We need a portable rotary vane vacuum pump for refrigeration fitters, the one they use to empty an air-conditioning circuit of air and moisture before charging it. It's a mid-priced tool, not the cheapest and not a lab pump. Plan on 20,000 a year. It should displace at least 100 litres a minute and get down to 10 Pa or better. It runs from an ordinary earthed 110 V, 60 Hz outlet, often for hours at 40 °C, and it has to start in a freezing van. The hose goes to a manifold that has its own valves.

The fitter carries it up ladders in one hand, so keep it under 6.5 kg without oil, and inside 310 x 135 x 240 mm (cord aside) so that it fits the crate in the van. The grip needs a clear space of 80 x 25 mm for the fingers, and it has to take a 150 N pull when somebody snatches the pump up. No 12 mm test finger may reach anything live or turning.

He needs to connect a hose and a vacuum gauge at the same time, both on the usual 1/4 in SAE flare (7/16-20 UNF, 45 degree seat, SAE J513). Whatever closes those ports must stay with the pump, because loose bits get lost on roofs. He should see the oil level without opening anything, and change the oil on site with one hand tool at most. Give it at least a quarter litre of oil, so a charge lasts.

## Design

## What the brief comes down to

- **Displacement.** A two-pole motor on 60 Hz runs at about 3,450 rpm, so 100 L/min needs 29 cm³ a turn.
- **Power.** Gas work peaks part-way through pull-down. For air and 117 L/min it is 100,000 Pa × 0.00195 m³/s × 1.4 / 3.25 = 84 W. A 250 W motor leaves the rest for friction and warm oil; its torque is 250 / 361 rad/s = 0.7 N m.
- **Cold oil** asks for starting torque, hence a capacitor-start motor with a centrifugal switch.
- **Lifting.** About 5.9 kg with oil weighs 58 N, so 150 N is a snatch of 2.6 times the weight.

## One stage, turned directly

| Choice | Alternative at the brief's limits | Why it loses |
|---|---|---|
| Single stage | Second stage of equal size | Its rotor, cylinder and plate add roughly 0.9 kg: 6.5 kg, the limit, before the housing grows to make up for the oil they displace |
| Two poles, direct drive | Four poles, 1,725 rpm | 58 cm³ a turn needs a 53 mm chamber, and double torque about double the 45 mm motor core, which alone makes the pump 318 mm long |
| Pump standing in its oil | Dry pump, separate oil tank | Every joint under vacuum could draw air; here those below the oil's surface draw oil |
| Rotor and motor shaft separate | One common shaft | The motor's wander would go straight into a 0.03 mm rotor gap |

An upright casting, the trestle, stands in the middle. The pump and its oil housing bolt to one face, the motor to the other. The bore that centres the pump and the motor's bearing seat are turned in one chucking. A tang on the motor shaft drives a slot in the rotor, with 0.3 mm of play for what misalignment remains.

## The chamber

A 50 mm rotor sits 3.97 mm off centre in a 58 mm bore, 0.03 mm from it at the top. With the vanes level, the crescent below them measures about 550 mm². Over 31 mm, twice a turn, that is about 34 cm³, or 117 L/min.

The vanes stroke 7.9 mm. Short springs behind each vane would see all of that. Instead two springs pass through the rotor and push both vanes: one goes in as the other comes out, so the spring length changes only between 35.4 and 36.0 mm.

End play is 0.04 mm. One bar on a 5 mm end plate bows it about 0.003 mm; at 2.5 mm it would bow eight times as far and use most of the play.

## Keeping the valve under oil

The outlet reed seats 34 mm above the shaft axis, but the oil stands only 16 mm above it. The cylinder's side walls and the end plates therefore form a cup 7 mm deep round the reed, which pumped oil keeps full. A curved stop limits the reed's bend to 206,000 × 0.1 / 71.6 = 290 MPa. At 115 openings a second it makes nearly ten million in a day, so its edges are tumbled round; the stress is still to be set against the strip's fatigue limit.

A sheet baffle over the cup knocks down droplets, and foam in the exhaust cap catches mist.

## Ports and oil

A brass tee gives two flares, one up and one sideways, with caps on rubber tethers. Its bores are 4.8 and 4.7 mm; the passages behind are 7 mm or more, so the fitting sets the restriction.

A 24 mm window shows the oil, with a fill line each side. The exhaust cap unscrews by hand for filling; an M6 socket screw drains.

## Motor, cooling and grip

The motor is enclosed. A 98 mm fan blows along 20 ribs on an extruded shell. The handle straddles the shell, and its hood holds capacitor, switch, fuse and cord grip. A sponge pad keeps the capacitor 7 mm off the hot shell.

## Pieces and processes at 20,000 a year

| Pieces | Material | Process and what it asks |
|---|---|---|
| Trestle, oil housing, motor cover | Aluminium A380 | Die-cast; draft, even walls, fins along the pull, stock on seats |
| Motor shell | Aluminium 6063-T6 | Extruded; one section, holes drilled |
| Cylinder, end plates, pump rotor | Sintered steel | Pressed along the axis, cross holes drilled, running faces ground |
| Vanes | Phenolic laminate | Milled; one thickness |
| Vane springs, reed | Spring steel | Coiled; blanked and tumbled |
| Motor shaft | Steel C45 | Turned, hardened at tang and seal track, ground |
| Base, reed stop, baffle | Steel DC01 | Progressive die; holes clear of bends |
| Fan cover | Steel DC01, 0.8 mm | Deep drawn, then pierced |
| Handle, grip cover | PA6-GF30 V0 | Injection moulded; slides for opening and panel |
| Fan, exhaust cap, inlet caps | PA6 | Injection moulded; cap threads cut afterwards |
| Inlet tee | Brass CW617N | Hot forged, ends turned |
| Feet, housing seal; tethers | NBR | Compression moulded; die-cut sheet |
| Rating plate | Aluminium 1050 | Blanked and rolled |

**Bought:** wound stator, cage rotor, start switch, capacitor, 6201 bearings, bronze bushes, lip seal, O-rings, sight glass, foam, electrical fittings and screws.

## Order of assembly

1. Press the lip seal into the trestle; fit the start contacts, then the shaft with rotor, governor and bearings.
2. Shrink the stator into the heated shell. Add shell, wave washer, motor cover, tie screws, fan and fan cover.
3. On the bench, load springs and vanes into the rotor and slide on the cylinder. Screw it to the front plate with a feeler in the gap. The rear plate centres itself on the journal and is tightened while the rotor is turned. Add reed and stop.
4. Engage the tang; bolt on pump and baffle, then the oil housing.
5. Fit tee, caps, wiring, handle, base and exhaust cap.

## Check against the brief

| Target | Verdict |
|---|---|
| 100 L/min displacement | Met: 117 |
| 10 Pa | To be tested |
| 110 V, 60 Hz outlet | Met: 250 W / 110 V = 2.3 A; even tripled by losses it stays under the 8 A fuse and the earthed plug's 15 A |
| Hours at 40 °C; freezing start | To be tested, the capacitor's temperature above all; cold oil's drag to be worked out against the starting torque |
| 310 x 135 x 240 mm | Met: 273 x 120 x 210 |
| 6.5 kg dry | Met: 5.6 by summing the pieces |
| 80 x 25 mm finger space | Met: 91 x 28.5 |
| 150 N lift | To be tested; about 38 N for each of four M4 handle screws if shared evenly, more at the front as it hangs nose down; the grip's bending has yet to be worked out |
| 12 mm finger | Met: 7 mm grille holes, fan 9 mm behind; 8.7 mm slot round the shell, fan 22 mm in; the hood's air notch has the trestle 3 mm in front of it |
| Two SAE flares, captive closures | Met |
| Oil visible, one tool to change it | Met: one hex key |
| Quarter litre of oil | Estimated 330 ml, to be tested by filling |
| Mid price | Not costed |

What the design gives up; the first three points stay open:

- The pump hangs nose down from its handle. The grip must move forward, unless the buyer can live with it on ladders.
- There is no check valve. If it stops while open to an evacuated circuit, oil and then air creep up the hose, so the manifold's valve must be shut first. A power cut leaves no time for that: the inlet needs a check valve.
- There is no gas ballast, so a wet circuit spoils the oil sooner. Add a ballast valve, or ask the buyer whether more oil changes will do.
- The full charge stands 7 mm above the window's centre, so the fitter must fill to the line, not to the middle.
- The last few millimetres of oil drain only when the pump is tipped forward.

design.py (build123d, millimetres) builds the pieces and their assembly, and ends with product, the parts list, where each made piece names the folder of its shop programs. Its other words: bodies: what moves as one, the first standing still; joins: how the copies of a body hold; joints: a tree, each at 0 in the pose drawn; holds_by: the pair that keeps a setting, or hand, or load; stops: copies that meet at the end of a range; couples: gears, screws, belts and cables; followers: pushed along until they touch; springs: their two ends; cables: drawn only; order: each copy with the way it comes from, and how far; show: about six seconds of the product at work; comes_out: pulls right out; slings: cloth or cord fast to two bodies; in_place: wound, tied or threaded where it sits; limbs: a latch, tab or flap that bends as part of its piece; carries: the load of its use; yearly: how many are made in a year; spec: the ratings, loads, sizes and flows of such a product. Part 1 of 2:

FILE: design.py
"""Single-stage rotary vane vacuum pump for refrigeration service: 114 L/min, 110 V 60 Hz, 250 W.

Pieces on the motor axis are drawn with Z along that axis (toward the fan) and Y upward.
"""
from functools import cache
from math import cos, radians, sin, sqrt, tan

from build123d import *


AXIS = 69  # height of the motor axis
CAST, PLASTIC, ROOT_R = 3, 2.5, 0.8  # walls of castings and mouldings, fillet at the root of fins and bosses
STOCK, GRIND = 0.4, 0.15  # on machined faces of castings, on ground faces
PITCH = {3: 0.5, 4: 0.7, 5: 0.8, 6: 1, 10: 1, 20: 1.5}
CLEAR = {3: 3.4, 4: 4.5, 5: 5.5}

# Base and feet
BASE_X, BASE_L, BASE_W, BASE_H, BASE_T, BASE_R = 32, 160, 120, 7, 2, 1.5
FOOT_H, FOOT_D, FOOT_WEB, FOOT_GRID = 14, (22, 18), 3.2, (124, 72)
FEET = [(a * FOOT_GRID[0] / 2, b * FOOT_GRID[1] / 2) for a in (1, -1) for b in (1, -1)]
BASE_TOP = FOOT_H + BASE_T

# Trestle
FRAME_W, FRAME_H, FRAME_T, FRAME_R = 102, 124, 17, 6
MID = FRAME_T / 2
FRAME_LOW = BASE_TOP - AXIS
RISE, FRAME_HIGH = FRAME_LOW + FRAME_H / 2, FRAME_LOW + FRAME_H  # middle and top, over the motor axis
CORNERS = [(a * 44.5, b * 55.5) for a in (1, -1) for b in (1, -1)]  # housing screws
FRAME_SCREWS = [(x, y + RISE) for x, y in CORNERS]
SEAL_LAND, THREAD_DEPTH = 2.4, 10.5
BASE_SCREWS = (26, -26)  # into the trestle
KEEL_X, KEEL_W = BASE_X + FOOT_GRID[0] / 2, 10  # a third screw goes into the motor's keel, between the rear feet
BASE_HOLES = [*((MID - BASE_X, y) for y in BASE_SCREWS), (KEEL_X - BASE_X, 0)]
INLET_Y = -29
INLET_DEPTH, DUCT_D, RISER_D = 14, 7, 7.5
SUCTION, SUCTION_GROOVE = (INLET_Y, 28), (9, 13, 1.15)  # groove for an O-ring 9 x 1.5
PILOT_D = 22  # H7 bore that centres the pump by the hub of its front plate
LIP_BORE, LIP_D, LIP_W, LIP_X = 10, 26, 7, 10  # seat of a DIN 3760 seal 10 x 26 x 7
BEARING_D, BEARING_W, FRONT_BEARING, BEARING_RELIEF = 32, 10, 18, 27  # H7 seats, in which the 6201 bearings slide
POST_X, CONTACT_POSTS = 28, [(27, 0), (-27, 0)]

# Oil housing
TANK_L, TANK_W, TANK_H, TANK_WALL, TANK_DRAFT, FLANGE_T = 93, 86, 109, 2.5, 1.2, 6
SHOULDER, NOSE = (6.5, 12.5), (26, 15)  # slopes along the top edges and across the front
FIN_PITCH, FIN_COUNT, FIN_T, FIN_TIP, FIN_L = 13, 6, 4.8, 47.5, 84
GLASS_D, GLASS_T, GLASS_SEAT, WINDOW_D = 28, 6, 8.5, 24
OIL_LEVEL, LEVEL_MARK = 7, (7, 1.2, 0.4)  # 330 ml stand so far over the glass's centre, at a line on each side
GLASS_GROOVE = (24.8, 2.6)  # for an O-ring 24 x 2
DRAIN, DRAIN_D, DRAIN_SEAT = (0, -46), 11, 5
FILLER_X, FILLER_TOP, FILLER_WALL, FILLER_SEAT = -41, 53.2, 8.7, (26.5, 2)  # M20 x 1.5, seat for an O-ring 21 x 2.5
FILLER_PADS = [(29, FILLER_WALL, 13.5), (35, FILLER_SEAT[1] + CAST, 16.5)]  # width, depth, reach: under thread and seat
SEAL_LOOP, SEAL_CORD, SEAL_GROOVE = (93, 115, 5.8, 4.5), 2, (2.5, 1.6)

# Pump module: 33.8 cm3 a turn, 117 L/min at 3,450 rpm, clockwise seen from the sight glass.
# It is set on the bench, axis upright. The cylinder is screwed to the front plate with a feeler in the gap and the bore still open;
# the rear plate then centres itself on the journal and is tightened by its own two screws while the rotor is turned.
BORE, ROTOR_D, CHAMBER, CYLINDER_WALL, PLATE_T, GAP, END_PLAY = 58, 50, 31, 4.5, 5, 0.03, 0.04
OFFSET = (BORE - ROTOR_D) / 2 - GAP
MODULE_L, PUMP_X, ROTOR_L = CHAMBER + 2 * PLATE_T, -PLATE_T - CHAMBER / 2, CHAMBER - END_PLAY
MODULE_SCREWS = [(18, 28), (-18, 28), (-24, -30), (24, -30)]  # into the trestle
PLATE_SCREWS, PLATE_THREAD = [(28.5, 15.5), (-30.5, -20)], 8.5  # each plate to the cylinder
HUB_D, HUB_L = PILOT_D - 0.03, 3.5
WELL_W, WELL_DEPTH = 34, 7  # a cup between the plates and under the baffle; the oil that is pumped keeps it full over the reed
DECK, OUTLET_Y, OUTLET_D, OUTLET_DEPTH = 34, 10, 7, 16  # valve deck and outlet
RELIEF_D, RELIEF_W, RELIEF_DEPTH, RELIEF_ANGLE = 25, 7, 2.5, 56  # groove in the bore that leads to the outlet
RELIEF = Vector(0, -OFFSET) + Vector(BORE / 2 + RELIEF_DEPTH - RELIEF_D / 2, 0).rotate(Axis.Z, RELIEF_ANGLE)
PORT, PORT_END = (8, 7.5), (-23, 11)  # inlet port: width, depth and its end in the bore
BUSH_BORE, BUSH_D, BUSH_L = 12, 16, 8  # ISO 2795 bush, flush with the hub and 0.5 short of the chamber
JOURNAL_D, JOURNAL_END = BUSH_BORE - 0.03, MODULE_L / 2 + HUB_L
OIL_HOLE, OIL_JET = (0, -14), 1
SLOT_W, SLOT_FLOOR, VANE_T, VANE_H, VANE_L = 6, 7.7, 5.92, 17, CHAMBER - 0.05
VANE_X = sqrt((BORE / 2 - VANE_T / 2) ** 2 - OFFSET**2) + VANE_T / 2 - VANE_H  # back of a level vane
SPRING_D, SPRING_HOLE, SPRING_SEAT, SPRING_ROWS = 3.2, 3.5, 6, (8, -8)
SPRING_WIRE, SPRING_FREE, SPRING_L = 0.4, 44, 2 * (VANE_X + SPRING_SEAT)
TANG_T, TANG_W, TANG_L, TANG_PLAY = 4, 8.8, 5, 0.3  # narrower than the seal's lip
REED_T, STOP_T, REED_ROOT, REED_LIFT = 0.2, 1.5, -4, 10
REED_SCREWS, REED_DEPTH = [(4.5, -9.5), (-4.5, -9.5)], 5.3
REED_CORNERS = [(9, -13.5, 2), (9, -5.5, 2), (5, -5.5, 1), (5, OUTLET_Y + 5, 4.9)]  # x, y, radius
REED_CORNERS += [(-x, y, r) for x, y, r in reversed(REED_CORNERS)]
STOP_R = 70  # the reed rolls on to this curve, at 300 MPa
STOP_BEND = radians(REED_LIFT) * (STOP_R + STOP_T / 2)
REED_PIVOT = REED_ROOT + (STOP_R + STOP_T) * tan(radians(REED_LIFT / 2))
BAFFLE_T, BAFFLE_W, BAFFLE_L, BAFFLE_FOOT, BAFFLE_TOP, BAFFLE_R = 0.8, 52, MODULE_L - 1, 21, 45, 2

# Motor: totally enclosed, cooled by the fan's air along the fins
SHELL_BORE, SHELL_D, SHELL_L, SHELL_FLAT = 90, 96, 111, 49
SHELL_END = FRAME_T + SHELL_L
RIB_R, RIB_T, RIB_ANGLES = 53, 3, [42.5 - 13.5 * n for n in range(10)]
RAIL, RAIL_ANGLE, RAIL_SPAN = 53.5, 55, (-5, 8.5)
SPIGOT_D, SPIGOT_L, LEAD_IN = SHELL_BORE - 0.1, 3, 0.5
TIES = [(40.5 * cos(radians(a)), 40.5 * sin(radians(a))) for a in range(45, 360, 90)]
POST_THREADS = [(TIES, 4, 9.3), (CONTACT_POSTS, 3, 7)]  # size and depth
GROMMET_X, GROMMET_D, EARTH_X = 34, 12, 116
CORE_X, CORE_L, CORE_BORE, AIR_GAP, WINDING = 61, 45, 48, 0.35, 15
CORE_FIT = 0.1
COVER_H, LUGS, LUG_W, LUG_DEPTH = 12, 5, 7.6, 8.5
LUG_SCREWS = [-90 + n * 360 / LUGS for n in range(3)]  # below and on the far side, clear of the handle
REAR_BEARING = SHELL_END + COVER_H - CAST - 1 - BEARING_W
SHAFT_D, SHAFT_BODY, SHAFT_TIP = 12.005, 15.03, HUB_L + 0.5  # middle of k5 for 6201 bearings
SHAFT_LEAD = (0.25, 1)  # lead-in of each press seat: deep and long
FAN_X, FAN_D, FAN_H, FAN_HUB, FAN_SEAT, FAN_FLAT = 146, 98, 22, 10, 10, 4
CLIP_D, CLIP_T, CLIP_X = 7, 0.9, FAN_X + FAN_HUB + 0.2  # groove for an E-clip DIN 6799 7
COWL_X, COWL_L, COWL_D, COWL_T, COWL_NOSE = 124, 54, 115, 0.8, (8.5, 11)
COWL_SCREW_X = SHELL_END + COVER_H / 2
GRILLE, GRILLE_PITCH = 7, 9.5
GRILLE_HOLES = [(i * GRILLE_PITCH, j * GRILLE_PITCH) for i in range(-4, 5) for j in range(-4, 5) if i * i + j * j < 14]
LABEL_X, LABEL_L, LABEL_T, LABEL_ARC, LABEL_TILT = 38, 74, 0.5, 70, 8.75

# Handle: heights from the motor axis, lengths from its middle
HANDLE_X, HANDLE_TOP, HANDLE_SCREWS = 83.5, 141, (44.5, 111.5)
HANDLE_SIDE = [(64, 38), (62.5, 95), (53.5, HANDLE_TOP)]
HANDLE_END = [(24.5, 38), (23.5, 66), (11, HANDLE_TOP)]
SKIRT_SPAN, SKIRT_EDGE = (RAIL_SPAN[0], 11.5), 35.5
HOOD_TOP, OPENING_L, OPENING_TOP, SCALLOP = 100, 91, 128.5, 2
GRIP_L, GRIP_W, GRIP_LEDGE = 93, 18.4, HANDLE_TOP - PLASTIC  # cover over the cored grip
CAPACITOR_X, CAPACITOR_D, CAPACITOR_L = 43, 34, 60
PAD, PAD_GAP = (40, 14, 10), 7  # a sponge pad keeps the capacitor off the hot shell and up in its cradle
CAPACITOR_Z = SHELL_FLAT + PAD_GAP + CAPACITOR_D / 2
AIR_W, AIR_TOP = 26, SHELL_FLAT + 7  # the fan's air passes through the hood and leaves by this notch behind the trestle
PANEL_Z, SWITCH, CORD, FUSE = 71, (-9, 0), (9, -2), (6, 15.5)
CORD_HOLE, FUSE_HOLE = (13, 11.5), (12.7, 11.6)  # double-D holes: diameter and across the flats

# Inlet: SAE J513 1/4 in flare, 7/16-20 UNF, 45 degree seat
# There is no check valve: the manifold's valve is shut before the pump is stopped.
FLARE_D, FLARE_PITCH, FLARE_BORE, FLARE_L, FLARE_NECK = 11.11, 1.27, 4.8, 12.7, (9.4, 2.2)
FLARE = [(FLARE_D / 2, FLARE_NECK[1]), (FLARE_D / 2, 8.5), (4.35, 9.7), (4.35, 11.1), (2.75, FLARE_L)]
BRANCH_BORE = 4.7
TEE_D, TEE_H, BRANCH_Z, BRANCH_L, STEM_L, STEM_NECK = 14, 20, 12, 10, 12, (8.6, 2)
CAP_Z, CAP_H, CAP_DEPTH, CAP_THREAD, CAP_CORE, CAP_STUD = 2.5, 14, 12, 8.5, 9.85, 5
TETHER_T, TETHER_W, TETHER_REACH, TETHER_R = 1, 6, 19, 7.7
CAP_NECK = TETHER_T + 0.2
TETHER_EYES = [(17, 9.8), (11.5, 5.3)]  # outside and hole: on the tee, on the cap

# Exhaust cap
VENT_D, VENT_H, VENT_DRAFT, VENT_FLUTES, VENT_STEM, VENT_NECK = 34.5, 30, 2, 9, 10, (17.8, 2.4)
VENT_COLLAR = (30, 2)
LID_D, LID_T, LID_BARB, NOZZLE_D, NOZZLE_H = 32.5, 2, 0.3, 18, 10  # the lid comes off for the filter and leaves a seam
NOZZLE_WINDOW = (11, 6)  # outlet under the nozzle's roof
FILTER_D, FILTER_H = 30, 22

UP = (Align.CENTER, Align.CENTER, Align.MIN)
DOWN = (Align.CENTER, Align.CENTER, Align.MAX)
CUT = Mode.SUBTRACT


def turned(*points):
    """A body of revolution about Z from (radius, z) corners."""
    with BuildPart() as p:
        with BuildSketch(Plane.XZ):
            Polygon(*points, align=None)
        revolve()
    return p.part


def ring(outside, bore, z0, z1):
    return turned((bore / 2, z0), (outside / 2, z0), (outside / 2, z1), (bore / 2, z1))


def boss(d, z0, z1, draft=2):
    """A cone that is d across at z1 and grows by its draft toward z0."""
    return turned((0, z0), (d / 2 + abs(z1 - z0) * tan(radians(draft)), z0), (d / 2, z1), (0, z1))


def drilled(d, depth):
    return turned((0, 0), (d / 2, 0), (d / 2, -depth), (0, -depth - 0.3 * d))


def drill_depth(m, depth):
    return depth + 2.5 * PITCH[m]


def tapped(m, depth):
    """A blind tapped hole, down from z = 0."""
    core, bottom = (m - PITCH[m]) / 2, drill_depth(m, depth)
    return turned((0, 0), (m / 2, 0), (m / 2, -depth), (core, -depth), (core, -bottom), (0, -bottom - 0.6 * core))


def cored(m, depth):
    """The tapered lead that a core pin leaves for a tapped hole, down from z = 0."""
    r = (m - PITCH[m]) / 2 - 0.2
    return turned((0, 1), (r, 1), (r - 0.03 * (depth + 1), -depth), (0, -depth))


def radial(angle, r, z=0):
    """A plane that faces away from the Z axis, at an angle from X."""
    way = Vector(cos(radians(angle)), sin(radians(angle)), 0)
    return Plane(way * r + Vector(0, 0, z), x_dir=(0, 0, 1), z_dir=way)


@cache
def seal_line(grow=0.0):
    """The line of the housing seal, which passes inside the four screws."""
    with BuildSketch() as s:
        Rectangle(*SEAL_LOOP[:2])
        with Locations(CORNERS):
            Circle(SEAL_LOOP[2], mode=CUT)
        fillet(s.vertices(), SEAL_LOOP[3])
        if grow:
            offset(amount=grow)
    return s.sketch


def mirrored(half):
    return [*half, *((-a, b) for a, b in reversed(half))]


# ---------------------------------------------------------------- frame

def make_base():
    with BuildPart() as p:
        for inset, mode in ((0, Mode.ADD), (BASE_T, CUT)):
            with BuildSketch(Plane.YZ) as s:
                Polygon(*mirrored([(BASE_W / 2 - inset, -BASE_H), (BASE_W / 2 - inset, -inset)]), align=None)
                fillet(s.vertices().group_by(Axis.Y)[-1], BASE_R + BASE_T - inset)
            extrude(amount=BASE_L / 2, both=True, mode=mode)
        with Locations(FEET):  # for the feet's flush studs
            Hole(4 / 2)
        with Locations(BASE_HOLES):
            Hole(CLEAR[5] / 2)
    return p.part


def make_foot():
    return turned((CLEAR[4] / 2, 0), (FOOT_D[0] / 2, 0), (FOOT_D[1] / 2, -FOOT_H), (6.3, -FOOT_H), (6, -FOOT_WEB), (CLEAR[4] / 2, -FOOT_WEB))


@cache
def trestle_casting():
    web = FRAME_T - CAST
    with BuildPart() as p:
        with BuildSketch(Plane((0, RISE, -STOCK))):
            RectangleRounded(FRAME_W, FRAME_H + 3 * STOCK, FRAME_R)
        extrude(amount=FRAME_T + 2 * STOCK, taper=1)
        # Oil side: a pocket with the pump's bosses, ribs and the suction duct
        with BuildSketch(Plane((0, RISE, -STOCK))):
            add(seal_line(-SEAL_LAND))
        extrude(amount=web + STOCK, taper=2.5, mode=CUT)
        fillet(p.edges().filter_by_position(Axis.Z, web - 0.1, web + 0.1), ROOT_R)
        add(boss(PILOT_D + 8, web, -STOCK, 2.5))
        with Locations(MODULE_SCREWS):
            add(boss(10, web, -STOCK, 2.5))
        with Locations(SUCTION):
            add(boss(15.5, web, -STOCK, 2.5))
        for x, y in MODULE_SCREWS:
            with BuildSketch(Plane.XY.offset(web)):
                SlotCenterPoint((0.65 * x, 0.65 * y), (x, y), 3.6)
            extrude(amount=-(web - 4), taper=2.5)
        ducts = [(INLET_Y, SUCTION[1], FRAME_HIGH - 4, 13.5), (INLET_Y, FRAME_HIGH - INLET_DEPTH - 5, FRAME_HIGH - 4, 16)]
        for x, y0, y1, width in ducts + [(x, FRAME_LOW + 4, -31, 9) for x in BASE_SCREWS]:
            with BuildSketch(Plane.XY.offset(web)):
                with Locations((x, (y0 + y1) / 2)):
                    Rectangle(width, y1 - y0)
            duct = extrude(amount=MID - width / 2 + 0.3 - web, taper=2.5, mode=Mode.PRIVATE)
            add(duct.fillet(0.4 * width, duct.edges().filter_by(Axis.Y).group_by(Axis.Z)[0]))
        with BuildSketch(Plane.XY.offset(-STOCK)):  # lets oil in to the coupling and the lip seal
            with Locations((0, -PILOT_D / 2 - 2)):
                Rectangle(4, 10)
        extrude(amount=HUB_L + 3, taper=3, mode=CUT)
        # Motor side: spigot, bearing boss, posts for tie screws and start contacts
        spigot = SPIGOT_D / 2 + STOCK
        add(turned((41, FRAME_T), (spigot + 0.1, FRAME_T), (spigot, FRAME_T + SPIGOT_L), (41.3, FRAME_T + SPIGOT_L)))
        add(boss(BEARING_D + 6, FRAME_T, FRONT_BEARING + BEARING_W))
        for spots, m, depth in POST_THREADS:
            with Locations(spots):
                add(boss(1.9 * m, FRAME_T, POST_X))
        fillet(p.edges().filter_by_position(Axis.Z, FRAME_T, FRAME_T + 1).filter_by(lambda e: Vector(*tuple(e @ 0)[:2]).length < SHELL_D / 2), ROOT_R)
        # Core pins for the bore, the suction passage, the tapped holes and the lump beside the inlet
        with Locations((INLET_Y - 9.5, FRAME_HIGH - 5.5)):
            add(boss(2.6, FRAME_T + 1, FRAME_T - 7, 2), mode=CUT)
        with Locations([(x, y, POST_X) for x, y in TIES]):
            add(cored(4, 9), mode=CUT)
        for spots, depth in ((FRAME_SCREWS, FRAME_T + 1), (MODULE_SCREWS, 11)):
            with Locations(spots):
                add(cored(5, depth), rotation=(180, 0, 0), mode=CUT)
        with Locations([(x, FRAME_LOW, MID) for x in BASE_SCREWS]):
            add(cored(5, 11), rotation=(90, 0, 0), mode=CUT)
        with Locations(SUCTION):
            add(boss(DUCT_D - 1.2, -1, MID + 3, 1.5), mode=CUT)
        with Locations((INLET_Y, FRAME_HIGH, MID)):
            add([cored(10, INLET_DEPTH + 3), boss(RISER_D - 1.4, -INLET_DEPTH - 2, SUCTION[1] + 6 - FRAME_HIGH, 1.3)], rotation=(-90, 0, 0), mode=CUT)
        seat, relief, lip, eye = BEARING_D / 2 - STOCK, BEARING_RELIEF / 2 - STOCK, LIP_D / 2 - STOCK, PILOT_D / 2
        add(turned((0, -1), (eye + 1.4, -1), (eye - 0.3, 0.7), (eye - 0.75, LIP_X + STOCK), (lip - 0.3, LIP_X + STOCK), (lip, LIP_X + LIP_W + STOCK),
                   (relief, FRONT_BEARING + STOCK), (seat - 0.4, FRONT_BEARING + STOCK), (seat, POST_X), (0, POST_X)), mode=CUT)
    return p.part


# Diameter and place: the pump's pilot, the seal's seat and its lead-in, the bearing's seat and its lead-in
SEATS = [(PILOT_D, 0), (PILOT_D, LIP_X), (LIP_D, LIP_X), (LIP_D, LIP_X + LIP_W), (BEARING_RELIEF, FRONT_BEARING),
         (BEARING_D, FRONT_BEARING), (BEARING_D, POST_X - LEAD_IN), (BEARING_D + 2 * LEAD_IN, POST_X)]


def make_trestle():
    with BuildPart() as p:
        add(trestle_casting())
        with Locations((0, RISE)):
            Box(FRAME_W + 2, FRAME_H, 2 * POST_X, align=UP, mode=Mode.INTERSECT)
        add(ring(2 * FRAME_H, SPIGOT_D, FRAME_T, POST_X), mode=CUT)
        add(turned((0, 0), *((d / 2, z) for d, z in SEATS), (0, POST_X)), mode=CUT)
        with Locations(FRAME_SCREWS):
            Hole(5 / 2)
        with Locations(MODULE_SCREWS):
            add(tapped(5, THREAD_DEPTH), rotation=(180, 0, 0), mode=CUT)
        with Locations(SUCTION):
            add(drilled(DUCT_D, MID + DUCT_D / 2), rotation=(180, 0, 0), mode=CUT)
            add(ring(SUCTION_GROOVE[1], SUCTION_GROOVE[0], 0, SUCTION_GROOVE[2]), mode=CUT)
        with Locations((INLET_Y, FRAME_HIGH, MID)):  # M10 x 1 for the inlet tee
            add([tapped(10, INLET_DEPTH), drilled(RISER_D, FRAME_HIGH - SUCTION[1])], rotation=(-90, 0, 0), mode=CUT)
        with Locations([(x, FRAME_LOW, MID) for x in BASE_SCREWS]):
            add(tapped(5, THREAD_DEPTH), rotation=(90, 0, 0), mode=CUT)
        for spots, m, depth in POST_THREADS:
            with Locations([(x, y, POST_X) for x, y in spots]):
                add(tapped(m, depth), mode=CUT)
    return p.part


# ---------------------------------------------------------------- oil housing

FILLER = Plane((0, FILLER_TOP, FILLER_X), z_dir=(0, 1, 0))


def tank(inset):
    """The housing's body, or with an inset the room inside it."""
    w, h = TANK_W / 2, TANK_H / 2
    brow = h - (TANK_L - NOSE[0]) * tan(radians(TANK_DRAFT))
    with BuildPart() as p:
        with BuildSketch(Plane.XY.offset(STOCK)):
            Polygon(*mirrored([(w, -h), (w, h - SHOULDER[1]), (w - SHOULDER[0], h)]), align=None)
            offset(amount=-inset, kind=Kind.INTERSECTION)
        extrude(amount=inset - TANK_L - STOCK, taper=TANK_DRAFT)
        long = p.edges().filter_by(lambda e: e.bounding_box().size.Z > 50).group_by(lambda e: round(e.center().Y))
        for edges, radius in zip(long, (10, 18, 5)):
            fillet(edges, radius - inset)
        split(bisect_by=Plane((0, brow, NOSE[0] - TANK_L), z_dir=(0, NOSE[0], -NOSE[1])).offset(-inset), keep=Keep.BOTTOM)
        fillet(p.faces().filter_by(lambda f: f.normal_at().Z < -0.4).edges(), 1.5 if inset else 2.5)
    return p.part


def fin():
    with BuildPart() as p:
        with BuildSketch():
            with Locations((FIN_TIP - 5, 0)):
                SlotOverall(10, FIN_T)
        extrude(amount=-FIN_L, taper=0.7)
        with BuildSketch(Plane.XZ):
            with Locations((FIN_TIP - 13, 12 - FIN_L)):
                Circle(12.5)
            with Locations((0, 12 - FIN_L)):
                Rectangle(2 * FIN_TIP, FIN_L, align=(Align.CENTER, Align.MIN))
        extrude(amount=FIN_T, both=True, mode=Mode.INTERSECT)
    return p.part

@cache
def housing_casting():
    floor = TANK_WALL - TANK_L
    with BuildPart() as room:
        add(tank(TANK_WALL))
        add(boss(GLASS_D + 6, floor - 1, GLASS_SEAT + CAST - TANK_L), mode=CUT)
        with Locations(DRAIN):
            add(boss(DRAIN_D + 4, floor - 1, DRAIN_SEAT + 9 - TANK_L), mode=CUT)
        for width, depth, reach in FILLER_PADS:
            with BuildSketch(Plane.XY.offset(floor)):
                with Locations((0, FILLER_TOP - depth - 1)):
                    RectangleRounded(width, 15, 2, align=(Align.CENTER, Align.MIN))
            extrude(amount=FILLER_X + reach - floor, taper=TANK_DRAFT, mode=CUT)
    with BuildPart() as p:
        add(tank(0))
        with GridLocations(1, FIN_PITCH, 1, FIN_COUNT):
            add([fin(), fin().rotate(Axis.Z, 180)])
        fillet(p.edges(Select.NEW).filter_by(lambda e: e.center().Z < -1), ROOT_R)
        with BuildSketch(Plane.XY.offset(STOCK)):
            RectangleRounded(FRAME_W - 1, FRAME_H - 1, FRAME_R)
        extrude(amount=-FLANGE_T - STOCK, taper=2)
        fillet(p.faces().filter_by_position(Axis.Z, -FLANGE_T - 0.01, 0.01 - FLANGE_T)[0].inner_wires()[0].edges(), ROOT_R)
        add(room.part, mode=CUT)
        seat, window = GLASS_SEAT - TANK_L - STOCK, WINDOW_D / 2
        add(turned((0, -TANK_L), (GLASS_D / 2 - 0.2, -TANK_L), (GLASS_D / 2 - 0.48, seat), (window + 0.2, seat), (window, seat + 4), (0, seat + 4)), mode=CUT)
        with Locations(DRAIN):
            add([boss(DRAIN_D - 1.2, -TANK_L, DRAIN_SEAT - STOCK - TANK_L, 3), boss(4, -TANK_L, DRAIN_SEAT + 7 - TANK_L, 1.5)], mode=CUT)
        with Locations(FILLER):
            add(boss(17, 2, 2 - FILLER_WALL), mode=CUT)
        with BuildSketch(Plane((0, OIL_LEVEL, -TANK_L))):
            with GridLocations(GLASS_D + LEVEL_MARK[0] + 3, 1, 2, 1):
                Rectangle(*LEVEL_MARK[:2])
        extrude(amount=LEVEL_MARK[2], taper=15, mode=CUT)
    return p.part


def make_housing():
    with BuildPart() as p:
        add(housing_casting())
        split(bisect_by=Plane.XY, keep=Keep.BOTTOM)
        with BuildSketch():
            add(seal_line(SEAL_GROOVE[0] / 2))
            add(seal_line(-SEAL_GROOVE[0] / 2), mode=CUT)
        extrude(amount=-SEAL_GROOVE[1], mode=CUT)
        with Locations(CORNERS):
            Hole(CLEAR[5] / 2, FLANGE_T + 1)
        with Locations(Plane((0, 0, -TANK_L), z_dir=(0, 0, -1))):
            CounterSinkHole(GLASS_D / 2, GLASS_D / 2 + LEAD_IN, GLASS_SEAT, 90)
        with Locations(Plane((*DRAIN, -TANK_L), z_dir=(0, 0, -1))):
            CounterBoreHole(6 / 2, DRAIN_D / 2, DRAIN_SEAT, DRAIN_SEAT + 10)
        with Locations(FILLER):
            Cylinder(VENT_COLLAR[0] / 2 + 0.5, 2, align=UP, mode=CUT)
            CounterBoreHole(20 / 2, FILLER_SEAT[0] / 2, FILLER_SEAT[1], FILLER_WALL + 2)
    return p.part


def make_housing_seal():
    loop = seal_line().wire()
    with BuildPart() as p:
        with BuildSketch(Plane(loop @ 0, x_dir=(0, 0, 1), z_dir=loop % 0)):
            Circle(SEAL_CORD / 2)
        sweep(path=loop)
    return p.part


@cache
def exhaust_moulding():
    collar, step = VENT_COLLAR[0] / 2, VENT_COLLAR[1]
    top = VENT_D / 2 + (VENT_H - step) * tan(radians(VENT_DRAFT))
    lip, groove = LID_D / 2 - LID_BARB, LID_D / 2 + 0.1
    catch = [(lip + 0.25, VENT_H), (lip, VENT_H - 0.5), (lip, VENT_H - 0.8), (groove, VENT_H - 1.1), (groove, VENT_H - LID_T)]  # the lid snaps in under it
    with BuildPart() as p:
        add(turned((7, -VENT_STEM), (10.2, -VENT_STEM), (10.35, 0), (collar, 0), (collar + 0.1, step), (VENT_D / 2, step), (top, VENT_H),
                   *catch, (top - 3.3, VENT_H - LID_T), (VENT_D / 2 - 3.2, step + 2), (collar - 3, PLASTIC), (7.2, PLASTIC)))
        with BuildPart(mode=Mode.PRIVATE) as flutes:
            with BuildSketch():
                with PolarLocations(VENT_D / 2 + 1, VENT_FLUTES, 5):
                    Rectangle(8, 6.8)
            extrude(amount=VENT_H - 4, taper=1)
            add(boss(VENT_D - 3.2, VENT_H, 0, VENT_DRAFT), mode=CUT)
        add(flutes.part, mode=CUT)
    return p.part


def make_exhaust_body():  # M20 x 1.5, cut after moulding
    with BuildPart() as p:
        add(exhaust_moulding())
        add(turned((9, -VENT_STEM), (10, 1 - VENT_STEM), (10, -VENT_NECK[1]), (VENT_NECK[0] / 2, -VENT_NECK[1]), (VENT_NECK[0] / 2, 0), (11, 0), (11, -VENT_STEM)), mode=CUT)
    return p.part


def make_exhaust_lid():
    r, rim, neck, roof = NOZZLE_D / 2, LID_D / 2, LID_D / 2 - LID_BARB - 0.1, NOZZLE_H - LID_T
    with BuildPart() as p:
        add(turned((r - 1.6, -LID_T), (rim, -LID_T), (rim, -1.1), (neck, -0.8), (neck, 0), (r + 0.1, 0), (r - 0.1, NOZZLE_H), (0, NOZZLE_H), (0, roof), (r - 1.8, roof)))
        fillet(p.edges().filter_by(GeomType.CIRCLE).filter_by(lambda e: abs(e.radius - r) < 0.2), 0.6)
        with BuildSketch(Plane((0, r + 1, roof / 2), x_dir=(1, 0, 0), z_dir=(0, -1, 0))):
            RectangleRounded(*NOZZLE_WINDOW, 1)
        extrude(amount=r, taper=1, mode=CUT)
    return p.part


# ---------------------------------------------------------------- pump module

def inlet_port(wall=0):
    with BuildSketch() as s:
        SlotCenterPoint((Vector(SUCTION) + Vector(PORT_END)) / 2, SUCTION, PORT[0] + 2 * wall)
    return s.sketch


@cache
def module_outline():
    with BuildSketch() as s:
        with Locations((0, -OFFSET)):
            Circle(BORE / 2 + CYLINDER_WALL)
        with Locations((0, DECK + WELL_DEPTH)):
            RectangleRounded(48, 30, 5, align=(Align.CENTER, Align.MAX))
        with Locations(MODULE_SCREWS[2:]):
            Circle(6.5)
        with Locations(PLATE_SCREWS):
            Circle(4.5)
        add(inlet_port(CYLINDER_WALL))
        offset(amount=4)
        offset(amount=-4)
        with Locations(MODULE_SCREWS):
            Circle(CLEAR[5] / 2, mode=CUT)
    return s.sketch


def cylinder_blank(stock=0.0):
    with BuildPart() as p:
        with BuildSketch():
            add(module_outline())
            with Locations((0, -OFFSET)):
                Circle(BORE / 2 - stock, mode=CUT)
            with Locations((0, DECK + stock)):
                Rectangle(WELL_W, WELL_DEPTH, align=(Align.CENTER, Align.MIN), mode=CUT)
        extrude(amount=CHAMBER / 2 + stock, both=True)
        with BuildSketch(Plane.XY.offset(CHAMBER / 2 - PORT[1])):
            add(inlet_port())
        extrude(amount=CHAMBER, mode=CUT)
    return p.part


PLATE_SEATS = [Plane((*at, way * CHAMBER / 2), z_dir=(0, 0, way)) for way in (1, -1) for at in PLATE_SCREWS]


def make_cylinder():
    with BuildPart() as p:
        add(cylinder_blank())
        with Locations(RELIEF):
            Cylinder(RELIEF_D / 2, RELIEF_W, mode=CUT)
        with Locations((OUTLET_Y, DECK, 0)):
            add(drilled(OUTLET_D, OUTLET_DEPTH), rotation=(-90, 0, 0), mode=CUT)
        with Locations([(y, DECK, x) for x, y in REED_SCREWS]):
            add(tapped(3, REED_DEPTH), rotation=(-90, 0, 0), mode=CUT)
        with Locations(PLATE_SEATS):
            add(tapped(4, PLATE_THREAD), mode=CUT)
    return p.part


def plate_blank(way, stock=0.0, back=0.0):
    """An end plate with the chamber at z = 0 and its hub toward way; stock is on chamber face and bore, back on the other face and the hub."""
    with BuildPart() as p:
        with BuildSketch(Plane.XY.offset(-way * stock)):
            add(module_outline())
            with Locations(PLATE_SCREWS):
                Circle(CLEAR[4] / 2, mode=CUT)
        extrude(amount=way * (PLATE_T + stock + back))
        add(ring(HUB_D + 2 * back, 0, 0, way * (PLATE_T + HUB_L)))
        with Locations(Plane((0, 0, way * (PLATE_T + HUB_L)), z_dir=(0, 0, way))):
            if stock:
                Hole(BUSH_D / 2 - stock)
            else:
                CounterSinkHole(BUSH_D / 2, BUSH_D / 2 + LEAD_IN, counter_sink_angle=90)
    return p.part


def make_front_plate(stock=0.0):
    with BuildPart() as p:
        add(plate_blank(1, stock, stock))
        with Locations(SUCTION):
            Hole(DUCT_D / 2)
    return p.part


def make_rear_plate():
    with BuildPart() as p:
        add(plate_blank(-1))
        with Locations(OIL_HOLE):  # meters oil on to the rotor's end and into its slots
            Hole(OIL_JET / 2)
    return p.part


def rotor_blank(stock=0.0):
    with BuildPart() as p:
        with BuildSketch():
            Circle(ROTOR_D / 2 + stock)
            with PolarLocations(SLOT_FLOOR, 2):
                Rectangle(ROTOR_D / 2, SLOT_W - 2 * stock, align=(Align.MIN, Align.CENTER), mode=CUT)
        extrude(amount=ROTOR_L / 2 + stock, both=True)
        add(ring(JOURNAL_D + 2 * stock, 0, -JOURNAL_END, JOURNAL_END + TANG_L))
    return p.part


def make_pump_rotor():
    with BuildPart() as p:
        add(rotor_blank())
        with Locations((0, 0, JOURNAL_END)):
            Box(ROTOR_D, TANG_T, TANG_L, align=UP, mode=CUT)
        with Locations([(0, 0, z) for z in SPRING_ROWS]):
            Cylinder(SPRING_HOLE / 2, ROTOR_D, rotation=(0, 90, 0), mode=CUT)
    return p.part


def make_vane():
    with BuildPart() as p:
        with BuildSketch():
            Rectangle(VANE_H - VANE_T / 2, VANE_T, align=(Align.MIN, Align.CENTER))
            with Locations((VANE_H - VANE_T / 2, 0)):
                Circle(VANE_T / 2)
        extrude(amount=VANE_L / 2, both=True)
        with Locations([(0, 0, z) for z in SPRING_ROWS]):
            Cylinder(SPRING_HOLE / 2, SPRING_SEAT, rotation=(0, 90, 0), align=UP, mode=CUT)
    return p.part


def make_vane_spring():
    return ring(SPRING_D, SPRING_D - 2 * SPRING_WIRE, 0, SPRING_L)


@cache
def reed_outline():
    with BuildSketch() as s:
        Polygon(*(corner[:2] for corner in REED_CORNERS), align=None)
        for x, y, radius in REED_CORNERS:
            fillet(s.vertices().sort_by_distance((x, y))[0], radius)
        with Locations(REED_SCREWS):
            Circle(CLEAR[3] / 2, mode=CUT)
    return s.sketch


def make_reed():
    with BuildPart() as p:
        extrude(reed_outline(), REED_T)
    return p.part


def make_reed_stop():
    hinge = Axis((0, REED_ROOT, STOP_T + STOP_R), (1, 0, 0))
    with BuildPart() as tongue:
        extrude(reed_outline(), STOP_T)
        split(bisect_by=Plane.XZ.offset(-REED_ROOT - STOP_BEND), keep=Keep.BOTTOM)
    with BuildPart() as p:
        extrude(reed_outline(), STOP_T)
        split(bisect_by=Plane.XZ.offset(-REED_ROOT))
        revolve(p.faces().sort_by(Axis.Y)[-1], hinge, REED_LIFT)
        add(tongue.part.translate((0, -STOP_BEND, 0)).rotate(hinge, REED_LIFT))
    return p.part


def make_baffle():
    with BuildPart() as p:
        with BuildSketch(Plane.YZ) as s:
            t, top = BAFFLE_T, BAFFLE_TOP
            Polygon((BAFFLE_FOOT, 0), (BAFFLE_FOOT, -t), (top, -t), (top, BAFFLE_L), (top - t, BAFFLE_L), (top - t, 0), align=None)
            fillet(s.vertices().sort_by_distance((top, -t))[0], BAFFLE_R + t)
            fillet(s.vertices().sort_by_distance((top - t, 0))[0], BAFFLE_R)
        extrude(amount=BAFFLE_W / 2, both=True)
        with Locations(MODULE_SCREWS[:2]):
            Hole(CLEAR[5] / 2)
    return p.part


# ---------------------------------------------------------------- motor

def saddle(play=0.0, past=0.0):
    """The shell's outline without its fins: the tube, a flat on top and two rails for the handle."""
    with BuildSketch() as s:
        Circle(SHELL_D / 2 + play)
        Rectangle(18 + 2 * play, SHELL_FLAT + play, align=(Align.CENTER, Align.MIN))
        low, high = RAIL_SPAN[0] - past, RAIL_SPAN[1] + play
        for angle, side in ((RAIL_ANGLE, 1), (180 - RAIL_ANGLE, -1)):
            with PolarLocations(RAIL - 6, 1, angle):
                with Locations((0, side * (low + high) / 2)):
                    Rectangle(12, high - low)
    return s.sketch


@cache
def shell_section():
    with BuildSketch() as s:
        for angle in [*RIB_ANGLES, *(180 - a for a in RIB_ANGLES)]:
            Rectangle(RIB_R + 1, RIB_T, angle, align=(Align.MIN, Align.CENTER))
        Circle(RIB_R, mode=Mode.INTERSECT)
        add(saddle())
        Rectangle(KEEL_W, -FRAME_LOW, align=(Align.CENTER, Align.MAX))
        fillet(s.vertices(), 0.6)
    return s.sketch


KEEL_SEAT = radial(-90, -FRAME_LOW, KEEL_X - FRAME_T)
HANDLE_SEATS = [radial(a, RAIL, x - FRAME_T) for a in (RAIL_ANGLE, 180 - RAIL_ANGLE) for x in HANDLE_SCREWS]


def make_motor_shell():
    with BuildPart() as p:
        extrude(shell_section(), SHELL_L)
        Hole(SHELL_BORE / 2)
        chamfer(p.edges().filter_by(GeomType.CIRCLE).filter_by(lambda e: e.length > 3 * SHELL_BORE), LEAD_IN)
        with Locations(*HANDLE_SEATS, radial(90, SHELL_FLAT, EARTH_X - FRAME_T)):
            Hole(4 / 2, 10)
        with Locations(KEEL_SEAT):
            Hole(5 / 2, 10)
        with Locations(radial(90, SHELL_FLAT, GROMMET_X - FRAME_T)):
            Hole(GROMMET_D / 2, 8)
    return p.part


def make_rating_plate():
    with BuildPart() as p:
        with BuildSketch(Plane.XZ.rotated((0, 0, -LABEL_ARC / 2))):
            with Locations((RIB_R, 0)):
                Rectangle(LABEL_T, LABEL_L, align=Align.MIN)
        revolve(revolution_arc=LABEL_ARC)
    return p.part


@cache
def cover_casting():
    floor, spigot, seat = COVER_H - CAST, SPIGOT_D / 2 + STOCK, BEARING_D / 2 - STOCK
    with BuildPart() as p:
        with BuildSketch(Plane.XY.offset(-STOCK)):
            with PolarLocations(SHELL_D / 2, LUGS, LUG_SCREWS[0]):
                Rectangle(COWL_D - SHELL_D, LUG_W)
        extrude(amount=COVER_H + STOCK, taper=1)
        add(boss(COWL_D - 2 * COWL_T, COVER_H, -STOCK, -0.7), mode=Mode.INTERSECT)
        add([boss(SHELL_D - 0.2, -STOCK, CAST), boss(SHELL_BORE, 0, COVER_H, 1.5)])
        add(boss(2 * spigot, 0, -SPIGOT_L))
        add(boss(83.6, -SPIGOT_L, floor), mode=CUT)
        add(boss(BEARING_D + 6, floor, floor - 1 - BEARING_W))
        fillet(p.edges().filter_by_position(Axis.Z, floor - 0.1, floor + 0.1), ROOT_R)
        with Locations(TIES):
            add(boss(8.6, floor, -SPIGOT_L))
        with BuildSketch(Plane.XY.offset(floor)):
            with PolarLocations(29, 4, 45):
                Rectangle(24, 3)
        extrude(amount=-5, taper=3)
        with Locations(TIES):
            add(boss(CLEAR[4] - 0.1, -SPIGOT_L, COVER_H, 1.5), mode=CUT)
        add(turned((0, -SPIGOT_L), (seat, -SPIGOT_L), (seat - 0.4, floor - STOCK), (7.2, floor - STOCK), (7, COVER_H), (0, COVER_H)), mode=CUT)
    return p.part


def make_motor_cover():
    with BuildPart() as p:
        add(cover_casting())
        add(ring(COWL_D, SPIGOT_D, -SPIGOT_L, 0), mode=CUT)
        add(ring(BEARING_D, 0, -SPIGOT_L, COVER_H - CAST), mode=CUT)
        with Locations([radial(a, COWL_D / 2 - COWL_T, COVER_H / 2) for a in LUG_SCREWS]):
            add(tapped(4, LUG_DEPTH), mode=CUT)
    return p.part


SHOULDERS = (FRONT_BEARING + BEARING_W, REAR_BEARING)
SHAFT_END = CLIP_X + 3
TRACK = (SHAFT_TIP + TANG_L + 1.5, FRONT_BEARING - 0.5)  # the seal runs here, on a smaller diameter than the bearing's


def make_motor_shaft():
    tang, track, r, body, seat = TANG_W / 2, LIP_BORE / 2, SHAFT_D / 2, SHAFT_BODY / 2, FAN_SEAT / 2
    (front, rear), (dr, dz) = SHOULDERS, SHAFT_LEAD
    with BuildPart() as p:
        add(turned((0, SHAFT_TIP), (tang - dr, SHAFT_TIP), (tang, SHAFT_TIP + dz), (tang, SHAFT_TIP + TANG_L), (track, TRACK[0]), (track, TRACK[1]),
                   (r - dr, TRACK[1]), (r, TRACK[1] + dz), (r, front), (body - dr, front), (body, front + dz), (body, rear - dz), (body - dr, rear), (r, rear),
                   (r, FAN_X - dz), (r - dr, FAN_X), (seat, FAN_X), (seat, SHAFT_END - 0.6), (seat - 0.6, SHAFT_END), (0, SHAFT_END)))
        with GridLocations(1, TANG_T - TANG_PLAY + SHAFT_D, 1, 2):
            Box(SHAFT_BODY, SHAFT_D, SHAFT_TIP + TANG_L, align=UP, mode=CUT)
        with Locations((0, FAN_FLAT, FAN_X)):
            Box(FAN_SEAT, 2, SHAFT_END - FAN_X, align=(Align.CENTER, Align.MIN, Align.MIN), mode=CUT)
        add(ring(SHAFT_D, CLIP_D, CLIP_X, CLIP_X + CLIP_T + 0.05), mode=CUT)
    return p.part


def make_fan():
    with BuildPart() as p:
        add(boss(60, 0, 2))
        add(boss(FAN_SEAT + 4.5, 0, FAN_HUB, 1))
        with BuildSketch():
            with PolarLocations(FAN_SEAT / 2 + 1, 6):
                Rectangle(FAN_D / 2 - FAN_SEAT / 2 - 1, 2.2, align=(Align.MIN, Align.CENTER))
        extrude(amount=FAN_H, taper=0.8)
        add(turned((0, FAN_HUB), (7.5, FAN_HUB), (10, 7), (20, 7), (32, FAN_H), (0, FAN_H)), mode=CUT)
        for z, way in ((0, 1), (FAN_HUB, -1)):  # tightest on the shaft at its middle
            with BuildSketch(Plane.XY.offset(z)):
                Circle(FAN_SEAT / 2)
                split(bisect_by=Plane.XZ.offset(-FAN_FLAT))
            extrude(amount=way * FAN_HUB / 2, taper=0.55, mode=CUT)
    return p.part


def cowl(inset):
    r, (dr, dz) = COWL_D / 2, COWL_NOSE
    with BuildPart() as p:
        with BuildSketch(Plane.XZ) as s:
            Polygon(*mirrored([(r, -inset), (r, COWL_L - dz), (r - dr, COWL_L)]), align=None)
            offset(amount=-inset, kind=Kind.INTERSECTION)
            fillet(s.vertices().group_by(Axis.Y)[1], 4 - inset)
            fillet(s.vertices().group_by(Axis.Y)[-1], 7 - inset)
            split(bisect_by=Plane.YZ)
        revolve()
    return p.part


def make_fan_cover():
    with BuildPart() as p:
        add(cowl(0))
        add(cowl(COWL_T), mode=CUT)
        with BuildSketch(Plane.XY.offset(COWL_L)):
            with Locations(GRILLE_HOLES):
                RectangleRounded(GRILLE, GRILLE, 1)
        extrude(amount=-COWL_T, mode=CUT)
        with Locations([radial(a, COWL_D / 2, COWL_SCREW_X - COWL_X) for a in LUG_SCREWS]):
            Hole(CLEAR[4] / 2, 2)
    return p.part


# ---------------------------------------------------------------- handle

def handle_profile(corners, inset, radii):
    """An outline with foot, knee and top, set in and rounded at knee and top."""
    with BuildSketch() as s:
        Polygon(*corners, align=None)
        offset(amount=-inset, kind=Kind.INTERSECTION)
        fillet(s.vertices().group_by(Axis.Y)[1], radii[0] - inset)
        if radii[1]:
            fillet(s.vertices().group_by(Axis.Y)[-1], radii[1] - inset)
    return s.sketch

@cache
def handle_body(inset=0.0):
    with BuildPart() as p:
        extrude(Plane.XZ * handle_profile(mirrored(HANDLE_SIDE), inset, (20, 15)), 40, both=True)
        extrude(Plane.YZ * handle_profile(mirrored(HANDLE_END), inset, (30, 0)), 70, both=True, mode=Mode.INTERSECT)
        flanks = p.faces().filter_by(lambda f: abs(f.normal_at().Y) > 0.9)
        rounds = p.faces().filter_by(lambda f: abs(f.normal_at().Y) < 0.1 and f.normal_at().Z > -0.5)
        fillet([e for e in flanks.edges() if e in rounds.edges()], 4 - inset)
    return p.part


def hood(inset):
    """The round roof over the capacitor, tangent to the handle's flanks."""
    (y0, z0), (y1, z1) = HANDLE_END[1:]
    apex = z0 + y0 * (z1 - z0) / (y0 - y1)
    lean = y0 / sqrt(y0**2 + (apex - z0) ** 2)
    radius = (apex - HOOD_TOP) * lean / (1 - lean)
    with BuildPart() as p:
        gable = [*HANDLE_END[:2], (0, apex), *mirrored(HANDLE_END)[-2:]]
        extrude(Plane.YZ * handle_profile(gable, inset, (30, radius)), OPENING_L / 2 + 5, both=True)
    return p.part


def opening():
    """The hand opening, with a scallop for each finger."""
    half, finger = OPENING_L / 2, OPENING_L / 4 - 1
    with BuildSketch() as s:
        with BuildLine():
            stops = [-half, -finger, 0, finger, half]
            for a, b in zip(stops, stops[1:]):
                ThreePointArc((a, OPENING_TOP), ((a + b) / 2, OPENING_TOP + SCALLOP), (b, OPENING_TOP))
            Polyline((half, OPENING_TOP), (half, 20), (-half, 20), (-half, OPENING_TOP))
        make_face()
        fillet(s.vertices().group_by(Axis.Y)[-1], 6)
    with BuildPart() as p:
        for side in (1, -1):
            loft([Plane.XZ * s.sketch, Plane.XZ.offset(35 * side) * offset(s.sketch, 0.8, mode=Mode.PRIVATE)], ruled=True)
    return p.part


def grip_pocket(length, width, z):
    with BuildPart() as p:
        with BuildSketch(Plane.XY.offset(HANDLE_TOP + 1)):
            RectangleRounded(length, width, 4)
        extrude(amount=z - HANDLE_TOP - 1, taper=1.5)
    return p.part


def air_notch():
    with BuildPart() as p:
        with BuildSketch(Plane.YZ.offset(2 * PLASTIC - HANDLE_SIDE[0][0])) as s:
            Polygon(*mirrored([(AIR_W / 2 + 2, HANDLE_SIDE[0][1]), (AIR_W / 2, AIR_TOP)]), align=None)
            fillet(s.vertices().group_by(Axis.Y)[-1], 2)
        extrude(amount=-HANDLE_X)
    return p.part


def double_d(d, flats):
    with BuildSketch() as s:
        Circle(d / 2)
        Rectangle(flats, d, mode=Mode.INTERSECT)
    return s.sketch


PANEL_LEAN = (HANDLE_SIDE[0][0] - HANDLE_SIDE[1][0]) / (HANDLE_SIDE[1][1] - HANDLE_SIDE[0][1])
PANEL = Plane((HANDLE_SIDE[0][0] - PANEL_LEAN * (PANEL_Z - HANDLE_SIDE[0][1]), 0, PANEL_Z), x_dir=(0, 1, 0), z_dir=(1, 0, PANEL_LEAN))
AT_SKIRT_END = Plane.YZ.offset(COWL_X - 0.5 - HANDLE_X)
SKIRT_SEATS = [Plane.YZ.offset(FRAME_T - HANDLE_X).location * seat.offset(PLASTIC).location for seat in HANDLE_SEATS]


@cache
def handle_moulding():
    front, back = -HANDLE_SIDE[0][0], AT_SKIRT_END.origin.X
    with BuildPart() as room:
        with BuildSketch(Plane.XZ):
            Polygon(*mirrored([(OPENING_L / 2 + 2, 60), (OPENING_L / 2 + 3.2, HANDLE_TOP)]), align=None)
        legs = extrude(amount=40, both=True, mode=Mode.PRIVATE)
        add(handle_body(PLASTIC))
        add(legs.cut(hood(PLASTIC)), mode=CUT)
        # Two ribs cradle the capacitor and two stop its ends
        lie, start = CAPACITOR_Z, CAPACITOR_X - HANDLE_X
        for x, z in ((-1, lie + 12), (12, lie + 3), (CAPACITOR_L - 12, lie + 3), (CAPACITOR_L + 1, lie + 12)):
            with BuildSketch(Plane.XY.offset(z)):
                with Locations((start + x, 0)):
                    Rectangle(1.3, 60)
            extrude(amount=HOOD_TOP - z, taper=-0.8, mode=CUT)
        with Locations(Plane.YZ.offset(start)):
            with Locations((0, lie)):
                Cylinder(CAPACITOR_D / 2, CAPACITOR_L, align=UP)
    with BuildPart() as p:
        add(handle_body())
        add(opening(), mode=CUT)
        flanks = p.faces().filter_by(lambda f: abs(f.normal_at().Y) > 0.9)
        fillet(flanks.edges().filter_by(lambda e: abs(e.center().X) < OPENING_L / 2 + 1 and e.center().Z < HANDLE_TOP - 8 and e.center().Z > 40), 2.5)
        add(hood(0))
        with BuildSketch(Plane.YZ.offset(front + 1)):
            for angle, side in ((RAIL_ANGLE, 1), (180 - RAIL_ANGLE, -1)):
                with PolarLocations(RAIL + PLASTIC / 2, 1, angle):
                    with Locations((0, side * sum(SKIRT_SPAN) / 2)):
                        Rectangle(PLASTIC, SKIRT_SPAN[1] - SKIRT_SPAN[0])
        extrude(amount=back - front - 1)
        Box(2 * HANDLE_TOP, 2 * SKIRT_EDGE, HANDLE_TOP, align=UP, mode=Mode.INTERSECT)
        add(room.part, mode=CUT)
        extrude(Plane.YZ * saddle(0.3, 3), 70, both=True, mode=CUT)
        add(air_notch(), mode=CUT)
        with Locations(AT_SKIRT_END):
            Cylinder(COWL_D / 2 + 0.5, 30, align=UP, mode=CUT)
        add([grip_pocket(GRIP_L + 0.2, GRIP_W + 0.2, GRIP_LEDGE), grip_pocket(GRIP_L - 2, GRIP_W - 1.8, OPENING_TOP + SCALLOP + 2.3)], mode=CUT)
        with BuildSketch(PANEL):  # rocker switch, cord grip and fuse holder
            with Locations(SWITCH):
                Rectangle(13, 19.2)
            for at, size in ((CORD, CORD_HOLE), (FUSE, FUSE_HOLE)):
                with Locations(at):
                    add(double_d(*size))
        extrude(amount=-PLASTIC - 0.1, mode=CUT)
    return p.part


def make_handle():
    with BuildPart() as p:
        add(handle_moulding())
        with Locations(SKIRT_SEATS):
            Hole(CLEAR[4] / 2, PLASTIC + 0.5)
    return p.part


def make_grip_cover():
    with BuildPart() as p:
        with Locations((0, 0, -GRIP_LEDGE)):
            add(handle_body())
            add(grip_pocket(GRIP_L, GRIP_W, GRIP_LEDGE), mode=Mode.INTERSECT)
    return p.part


# ---------------------------------------------------------------- inlet

PORTS = [Plane.XY.offset(TEE_H).rotated((0, 0, 90)), Plane((0, -BRANCH_L, BRANCH_Z), x_dir=(-1, 0, 0), z_dir=(0, -1, 0))]


def tee_body(top, branch, bottom):
    with BuildPart() as p:
        add(ring(TEE_D, 0, bottom, top))
        with Locations((0, 0, BRANCH_Z)):
            add(ring(TEE_D - 1, 0, 0, branch), rotation=(90, 0, 0))
            for side in (90, -90):  # spanner pads
                add(boss(9, 0, TEE_D / 2 + 0.5, 7), rotation=(0, side, 0))
    return p.part


def make_inlet_tee():
    neck, stem = FLARE_NECK[0] / 2, STEM_NECK[0] / 2
    with BuildPart() as p:
        add(tee_body(TEE_H, BRANCH_L, 0))
        add(turned((0, 0), (stem, 0), (stem, -STEM_NECK[1]), (5, -STEM_NECK[1]), (5, 0.8 - STEM_L), (4.2, -STEM_L), (0, -STEM_L)))  # M10 x 1
        with Locations(PORTS):
            add(turned((0, 0), (neck, 0), (neck, FLARE_NECK[1]), *FLARE, (0, FLARE_L)))
        Hole(FLARE_BORE / 2)
        with Locations(PORTS[1].offset(FLARE_L)):
            add(drilled(BRANCH_BORE, FLARE_L + BRANCH_L), mode=CUT)
    return p.part


@cache
def cap_moulding():
    stud, groove = CAP_STUD / 2, CAP_H + CAP_NECK
    with BuildPart() as p:
        add(turned((0, 0), (8.4, 0), (8.3, 3), (7.6, 3), (7.45, CAP_H - 1.2), (6.4, CAP_H), (stud, CAP_H), (stud, groove),
                   (stud + 1, groove), (stud + 1, groove + 0.4), (stud - 0.1, groove + 1.4), (0, groove + 1.4)))
        with PolarLocations(7.2, 10):
            add(boss(1.8, 3, CAP_H - 2.5, 1))
        add(boss(CAP_CORE, 0, CAP_DEPTH, 0.5), mode=CUT)  # its flat floor backs the sealing disc
    return p.part


def make_inlet_cap():  # 7/16-20 UNF, tapped after moulding
    with BuildPart() as p:
        add(cap_moulding())
        add(ring(FLARE_D, 0, 0, CAP_THREAD), mode=CUT)
    return p.part


def make_tether():
    with BuildPart() as p:
        for z, (outside, hole) in zip((0, 2 * TETHER_R + TETHER_T), TETHER_EYES):
            with BuildSketch(Plane.XY.offset(z)):
                Rectangle(TETHER_REACH, TETHER_W, align=(Align.MIN, Align.CENTER))
                Circle(outside / 2)
                Circle(hole / 2, mode=CUT)
            extrude(amount=TETHER_T)
        revolve(p.faces().group_by(Axis.X)[-1].sort_by(Axis.Z)[0], Axis((TETHER_REACH, 0, TETHER_T + TETHER_R), (0, -1, 0)), 180)
    return p.part


# ---------------------------------------------------------------- bought parts

def shank(m, length):
    return [(0, -length), (0.38 * m, -length), (m / 2, 0.12 * m - length), (m / 2, 0)]


@cache
def make_socket_screw(m, length):  # ISO 4762
    head, key = {4: (7, 3), 5: (8.5, 4), 6: (10, 5)}[m]
    with BuildPart() as p:
        add(turned(*shank(m, length), (head / 2, 0), (head / 2, 0.9 * m), (0.45 * head, m), (0, m)))
        with BuildSketch(Plane.XY.offset(m)):
            RegularPolygon(key / 2, 6, major_radius=False)
        extrude(amount=-0.55 * m, mode=CUT)
    return p.part


@cache
def make_pan_screw(m, length):  # ISO 7045
    head, high = {3: (5.6, 2.4), 4: (8, 3.1)}[m]
    with BuildPart() as p:
        add(turned(*shank(m, length), (head / 2, 0), (head / 2, high), (0, high)))
        fillet(p.edges().sort_by(Axis.Z)[-1], 0.55 * high)
        with BuildSketch(Plane.XY.offset(high)):
            for angle in (0, 90):
                Rectangle(m, 0.22 * m, angle)
        extrude(amount=-0.6 * high, mode=CUT)
    return p.part


def make_stud():  # self-clinching, M4 x 12
    return turned(*((r, -z) for r, z in shank(4, 12)), (0, 0))


def make_lock_nut():  # ISO 10511 M4
    with BuildPart() as p:
        with BuildSketch():
            RegularPolygon(7 / 2, 6, major_radius=False)
        extrude(amount=3.2)
        add(turned((0, 3.2), (3.3, 3.2), (3.3, 4.5), (2.8, 5), (0, 5)))
        Hole(4 / 2)
    return p.part


def make_e_clip():  # DIN 6799 7
    with BuildPart() as p:
        add(ring(14, CLIP_D, 0, CLIP_T))
        Box(7, 5.9, CLIP_T, align=(Align.MIN, Align.CENTER, Align.MIN), mode=CUT)
    return p.part


def make_o_ring(bore, cord):
    with BuildPart() as p:
        Torus((bore + cord) / 2, cord / 2)
    return p.part


def make_lip_seal():
    r, a = LIP_D / 2 + 0.1, LIP_BORE / 2
    return turned((r, 0), (r, LIP_W), (a + 0.6, LIP_W), (a + 0.6, 3), (a - 0.15, 1.8), (a + 0.8, 0.6), (a + 2, 0.6), (a + 2, LIP_W - 1.5), (r - 1.5, LIP_W - 1.5), (r - 1.5, 0))


def make_sight_glass():
    r, rib, root = GLASS_D / 2 - 0.1, GLASS_D / 2 + 0.045, GLASS_GROOVE[0] / 2
    a, b = (GLASS_T - GLASS_GROOVE[1]) / 2, (GLASS_T + GLASS_GROOVE[1]) / 2
    return turned((0, 0), (rib, 0), (rib, 1), (r, a), (root, a), (root, b), (r, b), (r, GLASS_T), (0, GLASS_T))


# Live in; live out behind the thermal protector; start winding; neutral, common to both windings
LEADS = [(x, 31) for x in (-9, -3, 3, 9)]
